**Kick-off memo: hand-pulled leather skiving machine**

Belt makers, saddlers and small bag workshops thin straps by hand with a knife, which is slow and uneven. They need a small bench machine that pares a strap to an even thickness as the user pulls it through by hand. It has no motor.

**What it must do**
- Take straps up to 75 mm wide and leave any thickness from 0.5 to 4 mm, settable in steps of 0.2 mm.
- Let the user start a cut partway along a strap. One hand opens the machine to at least 6 mm with no more than 50 N. When let go, it returns to the set thickness by itself.
- Stand a pull of 150 N on the strap. Whatever the hand works must also stand, at the ends of its travel, 100 N pressed down and 150 N lifted up.
- Leave the grain side unscuffed and unstained. The leather is vegetable tanned, often damp, and sheds dust.
- Let the user renew the cutting edge with a hand tool and a part that any hardware shop sells.

**Where it goes**
- On a flat bench top, held by four 4 mm screws that the user supplies.
- Within 170 mm wide, 140 mm deep and 110 mm high, in every working position.
- No more than 1.3 kg, to stay in the cheap parcel class.

**Business**
- 3,000 a year.
- Works cost of 28 euros or less, with bought parts and assembly.
- The maker is a small sheet and bar metalworking shop. It cannot pay for dies at this volume, and one person assembles at a bench with hand tools and no press.

**Design reasoning**

**What the strap and the hand ask for**

The pull is 150 N. I take the leather's push on whatever supports it under the edge as a third of that, 50 N, to be tested. The support must be held up by clearly more than 50 N, yet open with 50 N at the hand. Those two numbers shape the machine.

**1. A fixed edge over a sprung roller**

A fixed slot would hold thickness well, but a strap could only enter by its end. A moving blade over a fixed support would open, but the 150 N pull would then pass through the moving joint. So the blade stays fixed and a free roller drops away from it. The strap lies grain down on the roller, which turns with it and does not scuff it. The waste leaves above the blade.

**2. A lever, not a straight lift**

Springs hold the roller up with about 110 N. A straight lift would need at least that at the hand, over twice the limit. A U-handle pivots at the front, with the roller 31.5 mm and the grip 103 mm along its arms, a ratio of 3.3. At a 6 mm gap the springs resist with 4.7 N m, so the grip needs 4.7 / 0.103 = 46 N.

**3. Extension springs on posts**

Torsion springs at the pivots would be neater. Fully open, each arm needs 63 N × 43 mm = 2.7 N m, which at 1,000 MPa takes 3 mm wire. Only 1.3 mm lies between upright and arm. I use two extension springs instead, 10 mm outside, of 1.4 mm wire, from M6 posts to the arms. Each pulls 35 N shut and 63 N open. Shut, they hold the roller up with 2 × 35 N × 47.6 mm / 29.3 mm = 114 N, less the handle's weight. Two anchor holes per arm give about 55 or 110 N.

**4. An edge from the hardware shop**

A special ground knife would cost more and be hard to replace. A trapezoid utility blade is too short for 75 mm. The 18 × 100 × 0.5 mm snap-off blade has a 90 mm edge between its slanted ends. Its seat in the bed is offset sideways, so the edge runs from 47 mm on one side of the middle to 43 mm on the other.

The seat is 0.3 mm deep. Its front wall takes the pull and sets the edge parallel to the roller. The clamp plate bears on the 0.2 mm of blade that stands proud and on a heel of equal height, so it lies level.

**5. Thickness set by two screws**

An M4 screw through each end of the bed stops a level land on each arm. Stops over the roller would be finer, but the roller's axis lies 29.3 mm behind the pivot and the bed ends at 22 mm. The screws stand at 14 mm, so one 0.7 mm turn moves the gap by about 1.6 to 2.0 mm. A 0.2 mm step is then at least 35 degrees of turn, which a key manages. A dial is left out to save cost.

The lands sit 0.1 mm below the bed at the 0.33 mm setting. An error at their front corners, 7.5 mm from the pivot, grows 29.3 / 7.5 = 3.9 times at the gap. That room keeps thin settings on the screws.

**6. An end to the opening**

After 18 degrees, at a 10 mm gap, the roller's ends land on ledges behind the uprights. The ledges lie outside the strap's path.

**7. Stainless plate, as thin as it can be**

Tannin in damp leather turns black on iron, so frame and roller are 304, which needs no plating. The base is 3 mm and weighs 0.35 kg. At 6 mm the machine would reach about 1.39 kg and miss the parcel limit.

**How the shop makes it**

- Base, uprights, bed, clamp plate and handle: laser cut, since 3,000 a year does not pay for dies.
- Base: countersunk from below, so it sits flat on the bench.
- Uprights: cut long, then both ends milled, to hold the bed level.
- Bed and clamp plate: the blade seat, relief, heel and bevel are milled.
- Handle: a 16 × 4 mm strip with two bends of 5 mm inside radius. Its holes are made in a jig after bending, so they line up.
- Roller: 14 mm ground 304 bar, bored at both ends while held by its barrel.
- Roller pins (303) and pivot bushes (phosphor bronze): turned from bar.
- Springs: coiled from nickel-coated music wire, then stress relieved.
- Bought: blade, shielded flanged bearings 4 × 10 × 4, A2 screws, nuts, washers and shims.

**Assembly with hand tools**

1. Screw the uprights to the base from below.
2. Slide a bearing into each arm from inside, set the roller between them and screw in its pins. Nothing is pressed.
3. Put the bushes in the arms, lower the handle over the uprights, and fit the pivot screws and thin nuts.
4. Lock the posts to the bed, screw the bed down and turn in the stop screws.
5. Hook each spring on its post between two nuts held by threadlocker, then stretch it to its anchor screw.
6. Lay in blade and clamp plate, and tighten the two M8 screws on their shims to 3 N m.
7. Level the gap with feeler gauges and split a test strap.

**Check against the brief**

- Strap width 75 mm: met at the edge, which covers 86 mm about the middle. The spring posts' heads hang 4 mm under the bed, as close as 73 mm apart, so a full-width strap must be drawn slightly downward.
- Thickness 0.5 to 4 mm: nominally 0.16 to 10 mm. Tolerances may keep some machines from reaching 0.5 mm. Their chain through pivot, lands, roller and blade has to be worked out before release, and the lands lowered if it falls short. To be tested.
- Steps of 0.2 mm: met, 35 degrees of turn at the coarsest place. Both screws must be set alike, and there is no scale. Each screw needs marks; until then the gap is set with feeler gauges.
- Opening 6 mm: met, 10 mm.
- Hand force 50 N: met nominally as supplied, 46 N. The springs' tolerance and the drag of the damper asked for below could use up that margin, so it is to be tested. A third anchor hole, farther out on each arm, would hold about 170 N for hard pulls but ask about 63 N of the hand, 13 N too much. The arms go without it, which caps the hold at about 110 N.
- Returns by itself: missed. The springs close it, but there is no buffer, and a slipped handle releases 2 × 49 N × 14.3 mm = 1.4 J, enough to set the arms slightly. It must be let up by hand. Before release, a damper that resists only closing must slow the return; it adds cost, and has to be sized and tested with a slipped handle. The closing roller can also catch a finger against the edge, so before release a fixed guard behind the gap must keep fingers out, from above as well, yet let the strap in and the waste out. It must come off with the 5 mm key for a blade change, and its slot and distance have to be worked out. The model does not yet have the damper or the guard.
- Pull 150 N: met by calculation. The seat wall carries 150 / (90 × 0.3) = 6 MPa. Tipping puts about 160 N on each rear foot screw, or 18 MPa. Soft 304 yields at about 210 MPa, the limit here and in the next two checks.
- Press 100 N: met by calculation. Each ledge takes up to 105 N, with the springs in the inner holes, and sees 15 MPa.
- Lift 150 N: to be tested at the pivots and the bed screws; the arms and stop screws are met by calculation. Bending of the bed and the 3 mm base isn't in these sums and must be added before release. The worst case is the 4 mm setting with the springs in the outer of their two holes, as supplied. The arm then sees about 63 MPa at the bearing hole. Each stop screw carries about 0.92 kN, or 105 MPa, and each bed screw about 1.35 kN, or 154 MPa, before any prying, since the stops stand 6.3 mm outside it. Each pivot takes about 840 N, which its screw must hold by clamping the bush, at a torque still to be worked out.
- Grain unmarked: met in layout, since it rests only on the stainless roller. To be tested on damp leather. The blade is carbon steel and should be wiped dry. The bearings are shielded from dust but can rust, so damp use must be tried, and stainless ones bought if they suffer.
- Edge renewal: met, with one 5 mm key. The M8 screws have only 4 mm of thread in the bed, so they are tightened by hand only.
- Bench screws: met, four 4.5 mm holes.
- Size: met, 150 × 123 × 95 mm with the handle down.
- Mass: met, 1.04 kg, which leaves 0.26 kg for the damper and the guard.
- Cost: not costed, so the 28 euros isn't shown. The machine must be priced before release, damper and guard included. Laser-cut plate, the standard blade and bearings, and plain screws as adjusters help keep the cost down.

One more weak spot: with the stops backed right out, the roller is nominally 0.06 mm from the blade's bevel. On many machines it will touch, so the stops are not to be run that far in use.

design.py (build123d, millimetres) builds the pieces and their assembly, and ends with product, the parts list, where each made piece names the folder of its shop programs. Its other words: bodies: what moves as one, the first standing still; joins: how the copies of a body hold; joints: a tree, each at 0 in the pose drawn; holds_by: the pair that keeps a setting, or hand, or load; stops: copies that meet at the end of a range; followers: pushed along until they touch; springs: their two ends; order: each copy with the way it comes from, and how far; show: about six seconds of the product at work; stands: false if it is held, hung or bolted down; mounted: what a wall, door or bench holds; comes_out: pulls right out; yearly: how many are made in a year; spec: the ratings, loads, sizes and flows of such a product.

FILE: design.py
"""Manual leather skiving machine: a sprung U-handle lifts a roller toward a fixed blade, as far as two stop screws allow."""
from math import cos, degrees, radians, sin, sqrt, tan

from build123d import *


M3, M4, M5, M6, M8 = 3, 4, 5, 6, 8
TIP_CHAMFER = 0.45
M3_PITCH, M3_CORE = 0.5, 2.5
M4_PITCH, M4_CORE, M4_CLEAR, M4_SINK = 0.7, 3.3, 4.5, 9  # countersink for ISO 10642

# Base and uprights
BASE_L, BASE_W, BASE_T, BASE_R = 150, 100, 3, 6
MOUNT_X, MOUNT_Y = 68, 40  # clearance holes for M4 bench screws
UPRIGHT_W, UPRIGHT_H, UPRIGHT_T = 28, 47, 6
UPRIGHT_X, UPRIGHT_Y = 51.7, -25  # leaves 0.3 beside each pivot bush's flange for the bent handle's width
FOOT_PITCH = 16  # two screws from below into each upright
TAP_DEPTH, CORE_DEPTH = 10.5, 13  # blind threads in the uprights
LEDGE_L, LEDGE_TIP = 12, 3  # opening stop: the roller's ends, outside the strap's path, come down on these ledges

# Bed and clamp plate: sizes in y count from their front edge, which lies at FRONT
FRONT = -40.5
BED_L, BED_W, BED_T, BED_R = 129, 30, 4, 3
SLOPE = 30
RELIEF_H = 3  # slope under the bed's rear edge that clears strap and arms
BED_SCREW_DROP = 0.5  # the heads lie below the blade's seat
POST_X, POST_Y, POST_HOLE_D = 42.5, 7, 6.4
STOP_X, STOP_Y, STOP_L = 58, 22, 14
CLAMP_X, CLAMP_Y, CLAMP_HOLE_D = 30, 15, 8.4  # the bed's short thread takes the clamp screws hand tight, 3 N m
CLAMP_L, CLAMP_T, CLAMP_R, NOSE_H = 103, 3, 4, 2
TONGUE_L, NOTCH_W = 72.5, 13.5  # passes the corners of the post nuts
HEEL_W = 9.5  # the clamp bears on this heel and on the blade, so that it lies level
SHIM_D, SHIM_T = 14, 1  # under each clamp screw's head, so that its tip ends flush with the bed's underside

# Standard 18 mm snap-off blade; the walls of its seat take the strap's pull and keep the edge across a centred 85 mm strap
BLADE_L, BLADE_W, BLADE_T, BLADE_SLANT, BLADE_BEVEL, BLADE_X = 100, 18, 0.5, 10, 2, 3
BLADE_HOLE_D, BLADE_HOLE_AT = 5, (37, 7)
SCORES, SCORE_PITCH, SCORE_W, SCORE_DEPTH = 7, 10, 0.3, 0.1
SEAT_X, SEAT_Y, SEAT_L, SEAT_R, SEAT_DEPTH = 6, 19.5, 98.5, 2, 0.3
HEEL_H = BLADE_T - SEAT_DEPTH

# Handle: sizes along and across an arm count from the pivot
PIVOT_Y, PIVOT_Z, ARM_ANGLE = -32.5, 35, 24
HANDLE_W, HANDLE_T, BEND_R = 120, 4, 5
ARM_W, ARM_TOP, TAIL, TAIL_R, REACH = 16, 6, 8, 2, 105
ROLLER_AT, ROLLER_DROP = 31.5, 1.3
ANCHOR_AT, ANCHOR_PITCH, ANCHOR_RISE = 75, 11, 1  # the two holes hold the roller up with 55 and 110 N; one farther out would take over 50 N to open
SWING = 18  # down to the ledges, where the gap is 10 and the springs stay well clear of the blade
# A level land on each arm takes the stop screw's flat tip; with the screws backed out it meets the bed just as the roller reaches the blade
LAND_FROM, LAND_L, LAND_H, LAND_R = 6.5, 14, 8, 1
LAND_ROOM = 0.1  # under the bed, so that the screws set even the thinnest gap

# Each pivot screw clamps a flanged bush to its upright; the arm turns on the bush and bears sideways on its flange
PIVOT_HOLE_D, BUSH_D, BUSH_BORE, BUSH_L, BUSH_FLANGE_D, BUSH_FLANGE_T = 7, 6.95, 5.1, 6, 10, 1

# Roller: a pin, screwed into each end, clamps the inner ring of an MF104ZZ bearing (4 x 10 x 4); the outer rings slide in H7 seats in the arms
ROLLER_D, ROLLER_CHAMFER = 14, 0.5
BOSS_D, BOSS_L = 5.5, 0.5  # boss and pin's head touch the inner ring only
BEARING_BORE, BEARING_D, BEARING_W = 4, 10, 4
FLANGE_D, FLANGE_T, RACE_D = 11.6, 0.8, 5.6
END_PLAY = 0.3  # between each flange and its arm, for the bent handle's width
PIN_D, PIN_L, PIN_HEAD_T, PIN_CHAMFER = 3.99, 7.5, 1, 0.3  # g6 journal
PIN_THREAD_L, NECK_D, NECK_L = 6, 2.3, 1.5  # M3, with threadlocker
PIN_KEY, PIN_KEY_DEPTH, PIN_DRILL_DEPTH = 2, 2, 3  # a hex key takes the pins out to change roller or bearings
PILOT_DEPTH, PIN_TAP_DEPTH, PIN_CORE_DEPTH = 4, 11.5, 13.5  # an H7 pilot centres the journal
BEARING_X = HANDLE_W / 2 - HANDLE_T - FLANGE_T - END_PLAY
ROLLER_L = 2 * (BEARING_X - BOSS_L)

# Extension springs: the odd quarter coil crosses the eyes, one flat on the post, one upright on the anchor
SPRING_D, WIRE, COILS = 10, 1.4, 31.25
SPRING_FREE = (COILS + 1) * WIRE + 2 * SPRING_D - 3 * WIRE  # wound without initial tension: 35 N as fitted, 63 N fully open
POST_EYE_Z, ANCHOR_EYE_X, POST_NUT_H = 31, 52, 5.2
EYE_ROOM = 3.5  # the post's eye is not pinched: it rocks between two nuts that threadlocker holds
WASHER_T = 0.8  # wider than the eye that it keeps on the anchor screw

SIDES = (1, -1)
ON_END = (Align.CENTER, Align.CENTER, Align.MIN)
FROM_FRONT = (Align.CENTER, Align.MIN)
FLIP = Rot(180, 0, 0)
SEAT = Location((0, FRONT, BASE_T + UPRIGHT_H + BED_T))
ARM = Location((0, PIVOT_Y, PIVOT_Z), (ARM_ANGLE, 0, 0))
ROLLER = ARM * Pos(0, ROLLER_AT, -ROLLER_DROP)
ANCHOR = ARM * Pos(0, ANCHOR_AT, ANCHOR_RISE)
BED_SCREW_Y = UPRIGHT_Y - FRONT
LEDGE_Z = (ARM * Rot(-SWING, 0, 0) * Pos(0, ROLLER_AT, -ROLLER_DROP)).position.Z - ROLLER_D / 2 - BASE_T
LAND_Z = BASE_T + UPRIGHT_H - LAND_ROOM - PIVOT_Z
LIFT = degrees(LAND_ROOM / (FRONT + BED_W - RELIEF_H / tan(radians(SLOPE)) - PIVOT_Y))  # until the lands meet the bed
STOP_REACH = FRONT + STOP_Y - M4 / 2 + TIP_CHAMFER - PIVOT_Y
STOP_TRAVEL = LAND_Z - (LAND_Z - STOP_REACH * sin(radians(SWING))) / cos(radians(SWING))  # until the handle is right down
EYES = [((SEAT * Pos(s * POST_X, POST_Y, POST_EYE_Z)).position, (ANCHOR * Pos(s * ANCHOR_EYE_X, 0, 0)).position) for s in SIDES]
SPRING_ENDS = [(a + (a - b).normalized() * (M6 + WIRE) / 2, b + (b - a).normalized() * (M4 + WIRE) / 2) for a, b in EYES]  # behind post and anchor
SPRING_L = (SPRING_ENDS[0][1] - SPRING_ENDS[0][0]).length


def pair(x, y, z=0, on=Location()):
    """A place on the right and one on the left."""
    return [on * Pos(s * x, y, z) for s in SIDES]


def ends(axis, x, way=1):
    """Two places on an axis, x from the middle, with z pointing outward (way 1) or inward (way -1)."""
    return [axis * Pos(s * x, 0, 0) * Rot(0, s * way * 90, 0) for s in SIDES]


def make_base():
    with BuildPart() as base:
        with BuildSketch():
            RectangleRounded(BASE_L, BASE_W, BASE_R)
        extrude(amount=BASE_T)
        with GridLocations(2 * MOUNT_X, 2 * MOUNT_Y, 2, 2):
            Hole(M4_CLEAR / 2)
        with Locations(Pos(0, UPRIGHT_Y) * FLIP), GridLocations(2 * UPRIGHT_X, FOOT_PITCH, 2, 2):
            CounterSinkHole(M4_CLEAR / 2, M4_SINK / 2, counter_sink_angle=90)
    return base.part


def draw_ledge():
    with BuildSketch() as ledge:
        with Locations((UPRIGHT_W / 2, LEDGE_Z)):
            Polygon((0, 0), (0, -LEDGE_TIP - LEDGE_L * tan(radians(ARM_ANGLE))), (LEDGE_L, -LEDGE_TIP), (LEDGE_L, 0), align=None)
        fillet(ledge.vertices().group_by(Axis.X)[-1], LEDGE_TIP / 3)
    return ledge.sketch


def make_upright():
    with BuildPart() as upright:
        with BuildSketch(Plane.YZ):
            Rectangle(UPRIGHT_W, UPRIGHT_H, align=FROM_FRONT)
            add(draw_ledge())
            with Locations((PIVOT_Y - UPRIGHT_Y, PIVOT_Z - BASE_T)):
                Circle(M5 / 2, mode=Mode.SUBTRACT)
        extrude(amount=UPRIGHT_T / 2, both=True)
        with Locations((0, 0, UPRIGHT_H), *[Pos(0, s * FOOT_PITCH / 2) * FLIP for s in SIDES]):
            Hole(M4_CORE / 2, CORE_DEPTH)
            Hole(M4 / 2, TAP_DEPTH)
    return upright.part


def make_bed():
    with BuildPart() as bed:
        with BuildSketch() as plan:
            Rectangle(BED_L, BED_W, align=FROM_FRONT)
            fillet(plan.vertices().group_by(Axis.Y)[0], BED_R)
        extrude(amount=-BED_T)
        with BuildSketch(Plane.YZ), Locations((BED_W, -BED_T)):
            Polygon((-RELIEF_H / tan(radians(SLOPE)), 0), (0, 0), (0, RELIEF_H), align=None)
        extrude(amount=BED_L, both=True, mode=Mode.SUBTRACT)
        for x, y, d in ((POST_X, POST_Y, POST_HOLE_D), (STOP_X, STOP_Y, M4), (CLAMP_X, CLAMP_Y, M8)):
            with Locations(pair(x, y)):
                Hole(d / 2)
        with Locations(pair(UPRIGHT_X, BED_SCREW_Y)):
            CounterSinkHole(M4_CLEAR / 2, M4_SINK / 2 + BED_SCREW_DROP, counter_sink_angle=90)
        with BuildSketch(), Locations((SEAT_X, SEAT_Y)):
            RectangleRounded(SEAT_L, BLADE_W, SEAT_R, align=FROM_FRONT)
        extrude(amount=-SEAT_DEPTH, mode=Mode.SUBTRACT)
    return bed.part


def make_clamp():
    with BuildPart() as clamp:
        with BuildSketch() as plan:
            Rectangle(TONGUE_L, NOTCH_W, align=FROM_FRONT)
            with Locations((0, NOTCH_W)):
                Rectangle(CLAMP_L, BED_W - NOTCH_W, align=FROM_FRONT)
            fillet(plan.vertices(), CLAMP_R)
        extrude(amount=CLAMP_T)
        with BuildSketch(Plane.YZ):
            with Locations((BED_W, CLAMP_T)):
                Polygon((-NOSE_H / tan(radians(SLOPE)), 0), (0, -NOSE_H), (0, 0), align=None)
            with Locations((HEEL_W, 0)):
                Rectangle(BED_W - HEEL_W, HEEL_H, align=Align.MIN)
        extrude(amount=CLAMP_L, both=True, mode=Mode.SUBTRACT)
        with Locations(pair(CLAMP_X, CLAMP_Y)):
            Hole(CLAMP_HOLE_D / 2)
    return clamp.part


def draw_land():
    with BuildSketch() as land, Locations(Rot(0, 0, -ARM_ANGLE) * Pos(LAND_FROM, LAND_Z)):
        RectangleRounded(LAND_L, LAND_H, LAND_R, align=(Align.MIN, Align.MAX))
    return land.sketch


def make_handle():
    with BuildPart() as handle:
        with BuildSketch(Plane.XY.offset(ARM_TOP)):
            for inset, mode in ((0, Mode.ADD), (HANDLE_T, Mode.SUBTRACT)):
                with BuildSketch(mode=mode) as outline:
                    with Locations((0, -TAIL)):
                        Rectangle(HANDLE_W - 2 * inset, TAIL + REACH - inset, align=FROM_FRONT)
                    fillet(outline.vertices().group_by(Axis.Y)[-1], BEND_R + HANDLE_T - inset)
        extrude(amount=-ARM_W)
        fillet(handle.edges().filter_by(Axis.X).group_by(Axis.Y)[0], TAIL_R)
        with BuildSketch(*[Plane.YZ.offset(s * (HANDLE_W - HANDLE_T) / 2) for s in SIDES]):
            add(draw_land())
        extrude(amount=HANDLE_T / 2, both=True)
        with BuildSketch(Plane.YZ):
            Circle(PIVOT_HOLE_D / 2)
            with Locations((ROLLER_AT, -ROLLER_DROP)):
                Circle(BEARING_D / 2)
            with Locations((ANCHOR_AT - ANCHOR_PITCH, ANCHOR_RISE), (ANCHOR_AT, ANCHOR_RISE)):
                Circle(M4 / 2)
        extrude(amount=HANDLE_W, both=True, mode=Mode.SUBTRACT)
    return handle.part


def make_roller():
    with BuildPart() as roller:
        Cylinder(ROLLER_D / 2, ROLLER_L)
        chamfer(roller.edges().filter_by(GeomType.CIRCLE), ROLLER_CHAMFER)
        Cylinder(BOSS_D / 2, 2 * BEARING_X)
        with Locations((0, 0, BEARING_X), FLIP * Pos(0, 0, BEARING_X)):
            Hole(M3_CORE / 2, PIN_CORE_DEPTH)
            Hole(M3 / 2, PIN_TAP_DEPTH)
            Hole(BEARING_BORE / 2, PILOT_DEPTH)
    return roller.part


def make_pin():
    with BuildPart() as pin:
        with Locations((0, 0, -PIN_L - PIN_THREAD_L)):
            Cylinder(M3 / 2, PIN_THREAD_L - NECK_L, align=ON_END)
        with Locations((0, 0, -PIN_L)):
            Cylinder(PIN_D / 2, PIN_L, align=ON_END)
        Cylinder(BOSS_D / 2, PIN_HEAD_T, align=ON_END)
        tip, _, journal, _, top = pin.edges().filter_by(GeomType.CIRCLE).group_by(Axis.Z)
        chamfer(tip + journal + top, PIN_CHAMFER)
        with Locations((0, 0, -PIN_L)):
            Cylinder(NECK_D / 2, 2 * NECK_L)
        with BuildSketch(Plane.XY.offset(PIN_HEAD_T)):
            RegularPolygon(PIN_KEY / 2, 6, major_radius=False)
        extrude(amount=-PIN_KEY_DEPTH, mode=Mode.SUBTRACT)
        with Locations((0, 0, PIN_HEAD_T)):
            Hole(PIN_KEY / 2, PIN_DRILL_DEPTH)
    return pin.part


def make_bush():
    with BuildPart() as bush:
        Cylinder(BUSH_FLANGE_D / 2, BUSH_FLANGE_T, align=ON_END)
        Cylinder(BUSH_D / 2, BUSH_L, align=ON_END)
        Hole(BUSH_BORE / 2)
    return bush.part


def make_ring(bore, outside, width):
    with BuildPart() as ring:
        Cylinder(outside / 2, width, align=ON_END)
        Hole(bore / 2)
    return ring.part


def make_spring():  # straight; once fitted, its end coils bow over the post nut and the arm
    return make_ring(SPRING_D - 2 * WIRE, SPRING_D, SPRING_L)


# Bought parts
def make_blade():
    with BuildPart() as blade:
        with BuildSketch(Plane.YZ):
            flat = BLADE_W - BLADE_BEVEL
            Polygon((0, 0), (flat, 0), (BLADE_W, BLADE_T / 2), (flat, BLADE_T), (0, BLADE_T), align=None)
        extrude(amount=BLADE_L, both=True)
        with BuildSketch():
            tip, heel = BLADE_L / 2, BLADE_L / 2 - BLADE_SLANT
            Polygon((-heel, 0), (tip, 0), (heel, BLADE_W), (-tip, BLADE_W), align=None)
            with Locations(BLADE_HOLE_AT):
                Circle(BLADE_HOLE_D / 2, mode=Mode.SUBTRACT)
        extrude(amount=BLADE_T, mode=Mode.INTERSECT)
        with BuildSketch(Plane.XY.offset(BLADE_T)), Locations(((SCORES + 1) * SCORE_PITCH / 2 - heel, 0)), GridLocations(SCORE_PITCH, 0, SCORES, 1):
            Polygon((0, 0), (SCORE_W, 0), (SCORE_W - BLADE_SLANT, BLADE_W), (-BLADE_SLANT, BLADE_W), align=None)
        extrude(amount=-SCORE_DEPTH, mode=Mode.SUBTRACT)
    return blade.part


def make_outer_ring():
    with BuildPart() as ring:
        Cylinder(BEARING_D / 2, BEARING_W, align=ON_END)
        Cylinder(FLANGE_D / 2, FLANGE_T, align=ON_END)
        Hole(RACE_D / 2 + 0.1)
    return ring.part


def make_hexagon(flats, height):
    with BuildPart() as hexagon:
        Cylinder(flats / sqrt(3), height, align=ON_END)
        chamfer(hexagon.edges().filter_by(GeomType.CIRCLE), flats / 14)
        with BuildSketch():
            RegularPolygon(flats / 2, 6, major_radius=False, rotation=30)
        extrude(amount=height, mode=Mode.INTERSECT)
    return hexagon.part


def make_nut(d, flats, height, collar=0):
    with BuildPart() as nut:
        add(make_hexagon(flats, height))
        if collar:
            Cylinder(flats / 2 - 0.2, height + collar, align=ON_END)
            fillet(nut.edges().sort_by(Axis.Z)[-1], collar / 2)
        Hole(d / 2)
    return nut.part


def make_screw(d, length, head, key=0):
    with BuildPart() as screw:
        with Locations((0, 0, -length)):
            Cylinder(d / 2, length, align=ON_END)
        chamfer(screw.edges().sort_by(Axis.Z)[0], TIP_CHAMFER)
        add(head)
        if key:
            with BuildSketch(Plane.XY.offset(head.bounding_box().max.Z)):
                RegularPolygon(key / 2, 6, major_radius=False)
            extrude(amount=-0.6 * key, mode=Mode.SUBTRACT)
    return screw.part


def make_cap_screw(d, length, head_d, key):  # ISO 4762
    with BuildPart() as head:
        Cylinder(head_d / 2, d, align=ON_END)
        chamfer(head.edges().sort_by(Axis.Z)[-1], d / 10)
    return make_screw(d, length, head.part, key)


def make_clamp_screw():  # ISO 7380 M8 x 8
    with BuildPart() as head:
        with BuildSketch(Plane.XZ):
            with BuildLine():
                rim = Polyline((3.2, 4.4), (0, 4.4), (0, 0), (7, 0), (7, 0.7))
                RadiusArc(rim @ 1, rim @ 0, -7)
            make_face()
        revolve()
    return make_screw(M8, 8, head.part, 5)


def make_frame_screw():  # ISO 10642 M4 x 10
    with BuildPart() as head:
        Cone(M4 / 2, M4_SINK / 2, (M4_SINK - M4) / 2, align=(Align.CENTER, Align.CENTER, Align.MAX))
    return make_screw(M4, 10, head.part, 2.5)


if __name__ == "__main__":
    upright, spring, pin, bush = make_upright(), make_spring(), make_pin(), make_bush()
    frame_screw, clamp_screw, post = make_frame_screw(), make_clamp_screw(), make_screw(M6, 45, make_hexagon(10, 4))
    stop_screw, anchor_screw, pivot_screw = make_cap_screw(M4, STOP_L, 7, 3), make_cap_screw(M4, 16, 7, 3), make_cap_screw(M5, 16, 8.5, 4)
    post_nut, pivot_nut, anchor_nut = make_nut(M6, 10, POST_NUT_H), make_nut(M5, 8, 2.5), make_nut(M4, 7, 3.2, 1.8)
    washer, shim = make_ring(4.3, 9, WASHER_T), make_ring(M8 + 0.1, SHIM_D, SHIM_T)
    inner_ring, outer_ring = make_ring(BEARING_BORE, RACE_D, BEARING_W), make_outer_ring()
    eye_nuts = (POST_EYE_Z - EYE_ROOM / 2 - POST_NUT_H, POST_EYE_Z + EYE_ROOM / 2)
    hooked = [Plane(a, x_dir=Vector(0, 0, 1).cross(b - a), z_dir=b - a).location for a, b in SPRING_ENDS]
    assembly = Compound(children=[
        Location() * make_base(),  # Base-1
        *[at * upright for at in pair(UPRIGHT_X, UPRIGHT_Y, BASE_T)],  # Upright
        *[at * FLIP * frame_screw for s in SIDES for at in pair(UPRIGHT_X, UPRIGHT_Y + s * FOOT_PITCH / 2)],  # Base screw
        SEAT * make_bed(),  # Bed-1
        *[at * frame_screw for at in pair(UPRIGHT_X, BED_SCREW_Y, -BED_SCREW_DROP, SEAT)],  # Bed screw
        SEAT * Pos(BLADE_X, SEAT_Y, -SEAT_DEPTH) * make_blade(),  # Blade-1
        SEAT * make_clamp(),  # Clamp plate-1
        *[at * shim for at in pair(CLAMP_X, CLAMP_Y, CLAMP_T, SEAT)],  # Clamp shim
        *[at * clamp_screw for at in pair(CLAMP_X, CLAMP_Y, CLAMP_T + SHIM_T, SEAT)],  # Clamp screw
        *[at * stop_screw for at in pair(STOP_X, STOP_Y, STOP_L - BED_T - LAND_ROOM, SEAT)],  # Stop screw
        *[at * FLIP * post for at in pair(POST_X, POST_Y, -BED_T, SEAT)],  # Spring post
        *[at * post_nut for at in pair(POST_X, POST_Y, 0, SEAT)],  # Post nut
        *[at * Rot(0, 0, 30) * post_nut for z in eye_nuts for at in pair(POST_X, POST_Y, z, SEAT)],  # Post nut
        ARM * make_handle(),  # Handle-1
        *[at * bush for at in ends(ARM, UPRIGHT_X + UPRIGHT_T / 2)],  # Pivot bush
        *[at * pivot_screw for at in ends(ARM, UPRIGHT_X + UPRIGHT_T / 2 + BUSH_L)],  # Pivot screw
        *[at * pivot_nut for at in ends(ARM, UPRIGHT_X - UPRIGHT_T / 2, -1)],  # Pivot nut
        ROLLER * Rot(0, 90, 0) * make_roller(),  # Roller-1
        *[at * pin for at in ends(ROLLER, BEARING_X + BEARING_W)],  # Roller pin
        *[at * inner_ring for at in ends(ROLLER, BEARING_X)],  # Bearing inner ring
        *[at * outer_ring for at in ends(ROLLER, BEARING_X)],  # Bearing outer ring
        *[at * anchor_screw for at in ends(ANCHOR, HANDLE_W / 2)],  # Anchor screw
        *[at * washer for at in ends(ANCHOR, ANCHOR_EYE_X - WIRE / 2, -1)],  # Anchor washer
        *[at * anchor_nut for at in ends(ANCHOR, ANCHOR_EYE_X - WIRE / 2 - WASHER_T, -1)],  # Anchor nut
        *[at * spring for at in hooked],  # Spring
    ])


def both(*names):
    return [f"{name}-{n}" for name in names for n in (1, 2)]


def made(folder, finish="stainless steel", material="stainless steel 304"):
    return {"folder": folder, "material": material, "finish": finish}


def threads(d, pitch, places, start, end, male=False):
    return {"threads": [{"male": male, "d": d, "pitch": pitch, "from": (at * Pos(Z=start)).position, "to": (at * Pos(Z=end)).position} for at in places]}


def a2(standard):
    return {"bought": standard, "material": "stainless steel 304", "finish": "polished stainless steel"}


def sideways(*names, way=1):
    return [{"put": [f"{name}-{n}" for name in names], "from": [way * s, 0, 0], "travel": 20} for n, s in enumerate(SIDES, 1)]


def downward(*copies):
    return {"put": list(copies), "from": [0, 0, 1], "travel": 50}


product = {
    "name": "Manual leather skiving machine",
    "yearly": 3000,

    "pieces": {
        "Base": made("base"), "Upright": made("upright"), "Bed": made("bed"), "Clamp plate": made("clamp"),
        "Handle": made("handle") | threads(M4, M4_PITCH, ends(Pos(0, ANCHOR_AT, ANCHOR_RISE), HANDLE_W / 2), 0, -HANDLE_T),
        "Roller": made("roller", "polished stainless steel") | threads(M3, M3_PITCH, (Location(), FLIP), BEARING_X - PILOT_DEPTH, BEARING_X - PIN_TAP_DEPTH),
        "Roller pin": made("pin", material="stainless steel 303") | threads(M3, M3_PITCH, [Pos(Z=-PIN_L)], -NECK_L, -PIN_THREAD_L, male=True),
        "Pivot bush": made("bush", "bronze", "phosphor bronze"),
        "Spring": made("spring", "polished steel", "spring steel"),  # music wire, sold with a bright nickel coat
        "Blade": {"bought": "snap-off blade 18 x 100 x 0.5, hardened to 60 HRC", "material": "carbon tool steel SK5", "finish": "steel", "grams": 6},
        "Base screw": a2("ISO10642 M4x10"), "Bed screw": a2("ISO10642 M4x10"), "Clamp screw": a2("ISO7380 M8x8"),
        "Stop screw": a2(f"ISO4762 M4x{STOP_L}"), "Spring post": a2("ISO4017 M6x45"), "Post nut": a2("ISO4032 M6"),
        "Pivot screw": a2("ISO4762 M5x16"), "Pivot nut": a2("ISO4035 M5"), "Clamp shim": a2("shim ring 8 x 14 x 1, stainless, DIN 988"),
        "Anchor screw": a2("ISO4762 M4x16"), "Anchor washer": a2("ISO7089 M4"), "Anchor nut": a2("ISO10511 M4"),
        **{f"Bearing {ring} ring": {"bought": "flanged ball bearing MF104ZZ, 4 x 10 x 4", "material": "bearing steel 100Cr6", "finish": "ground steel"}
           for ring in ("inner", "outer")},
    },
    "bodies": {
        "frame": ["Base-1"],
        "handle": ["Handle-1", *both("Bearing outer ring", "Anchor screw", "Anchor washer", "Anchor nut")],
        "roller": ["Roller-1", *both("Roller pin", "Bearing inner ring")],
        "stop 1": ["Stop screw-1"],
        "stop 2": ["Stop screw-2"],
    },
    "joins": [[f"Post nut-{nut + n}", f"Spring post-{n}", "glue"] for nut in (2, 4) for n in (1, 2)],  # threadlocker
    "joints": [
        {"name": "handle", "type": "hinge", "on": "frame", "moves": "handle", "at": ARM.position, "axis": [1, 0, 0], "range": [-SWING, LIFT]},
        {"name": "roller", "type": "hinge", "on": "handle", "moves": "roller", "at": ROLLER.position, "axis": [1, 0, 0]},
        # Two turns of the stops take the gap from 0.3 to 4; their threads lock themselves under the springs' load
        *[{"name": f"stop {n}", "type": "screw", "on": "frame", "moves": f"stop {n}", "at": at.position, "axis": [0, 0, -1], "pitch": M4_PITCH,
           "range": [-360 * (BED_T + LAND_ROOM) / M4_PITCH, 360 * STOP_TRAVEL / M4_PITCH], "comes_out": True, "holds_by": [f"Stop screw-{n}", "Bed-1"]}
          for n, at in enumerate(pair(STOP_X, STOP_Y, 0, SEAT), 1)],
    ],
    "stops": [{"joint": "handle", "at": LIFT, "between": ["Handle-1", "Bed-1"]},
              *[{"joint": "handle", "at": -SWING, "between": ["Roller-1", upright]} for upright in both("Upright")]],
    "followers": [{"joint": "handle", "between": ["Handle-1", *both("Stop screw")], "toward": 1}],  # the stops push it down against the springs
    "springs": [{"copy": copy, "from": ["frame", a], "to": ["handle", b]} for copy, (a, b) in zip(both("Spring"), SPRING_ENDS)],
    "order": [
        {"put": ["Base-1"]},
        downward(*both("Upright")),
        {"put": [f"Base screw-{n}" for n in range(1, 5)], "from": [0, 0, -1], "travel": 15},
        {"group": "lever", "steps": [
            {"put": ["Handle-1"]}, *sideways("Bearing inner ring", "Bearing outer ring", way=-1), downward("Roller-1"), *sideways("Roller pin"),
            *sideways("Pivot bush", way=-1)]},
        downward("@lever"), *sideways("Pivot screw"), *sideways("Pivot nut", way=-1),
        {"group": "head", "steps": [
            {"put": ["Bed-1"]}, {"put": both("Spring post"), "from": [0, 0, -1], "travel": 50}, downward(*both("Post nut"))]},
        downward("@head"), downward(*both("Bed screw", "Stop screw")),
        # One eye of each spring drops over its post; the other is then stretched to the anchor screw
        downward("Post nut-3", "Post nut-4"), downward(*both("Spring")), downward("Post nut-5", "Post nut-6"),
        *sideways("Anchor screw"), *sideways("Anchor washer", way=-1), *sideways("Anchor nut", way=-1),
        # Blade and clamp plate come in through the handle and over the roller, as at every blade change
        *[{"put": [copy], "path": [[0, 0, 1], [0, 46, 0], [0, 0, -25], [0, 70, 0]]} for copy in ("Blade-1", "Clamp plate-1")],
        downward(*both("Clamp shim")), downward(*both("Clamp screw")),
    ],
    "show": [
        {"move": {"stop 1": 360, "stop 2": 360}, "seconds": 1.2},
        {"move": {"handle": -SWING}, "seconds": 1.2},
        {"move": {"handle": -3.4}, "seconds": 1},
        {"move": {"roller": 1080}, "seconds": 2.6, "steady": True},
    ],
    "stands": False,
    "mounted": ["Base-1"],
    "spec": {"grams": 1035, "loads": [
        {"on": "Blade-1", "newtons": 150, "way": [0, -1, 0]},  # the strap's pull
        {"on": "Roller-1", "newtons": 50, "way": [0, 0, -1]},  # its push on the roller
        {"joint": "handle", "newtons": 100},  # pressing the grip right down
        {"on": "Handle-1", "newtons": 150, "way": [0, 0, 1], "at": (ARM * Pos(0, REACH, 0)).position},  # lifting it against the stops
    ]},
}
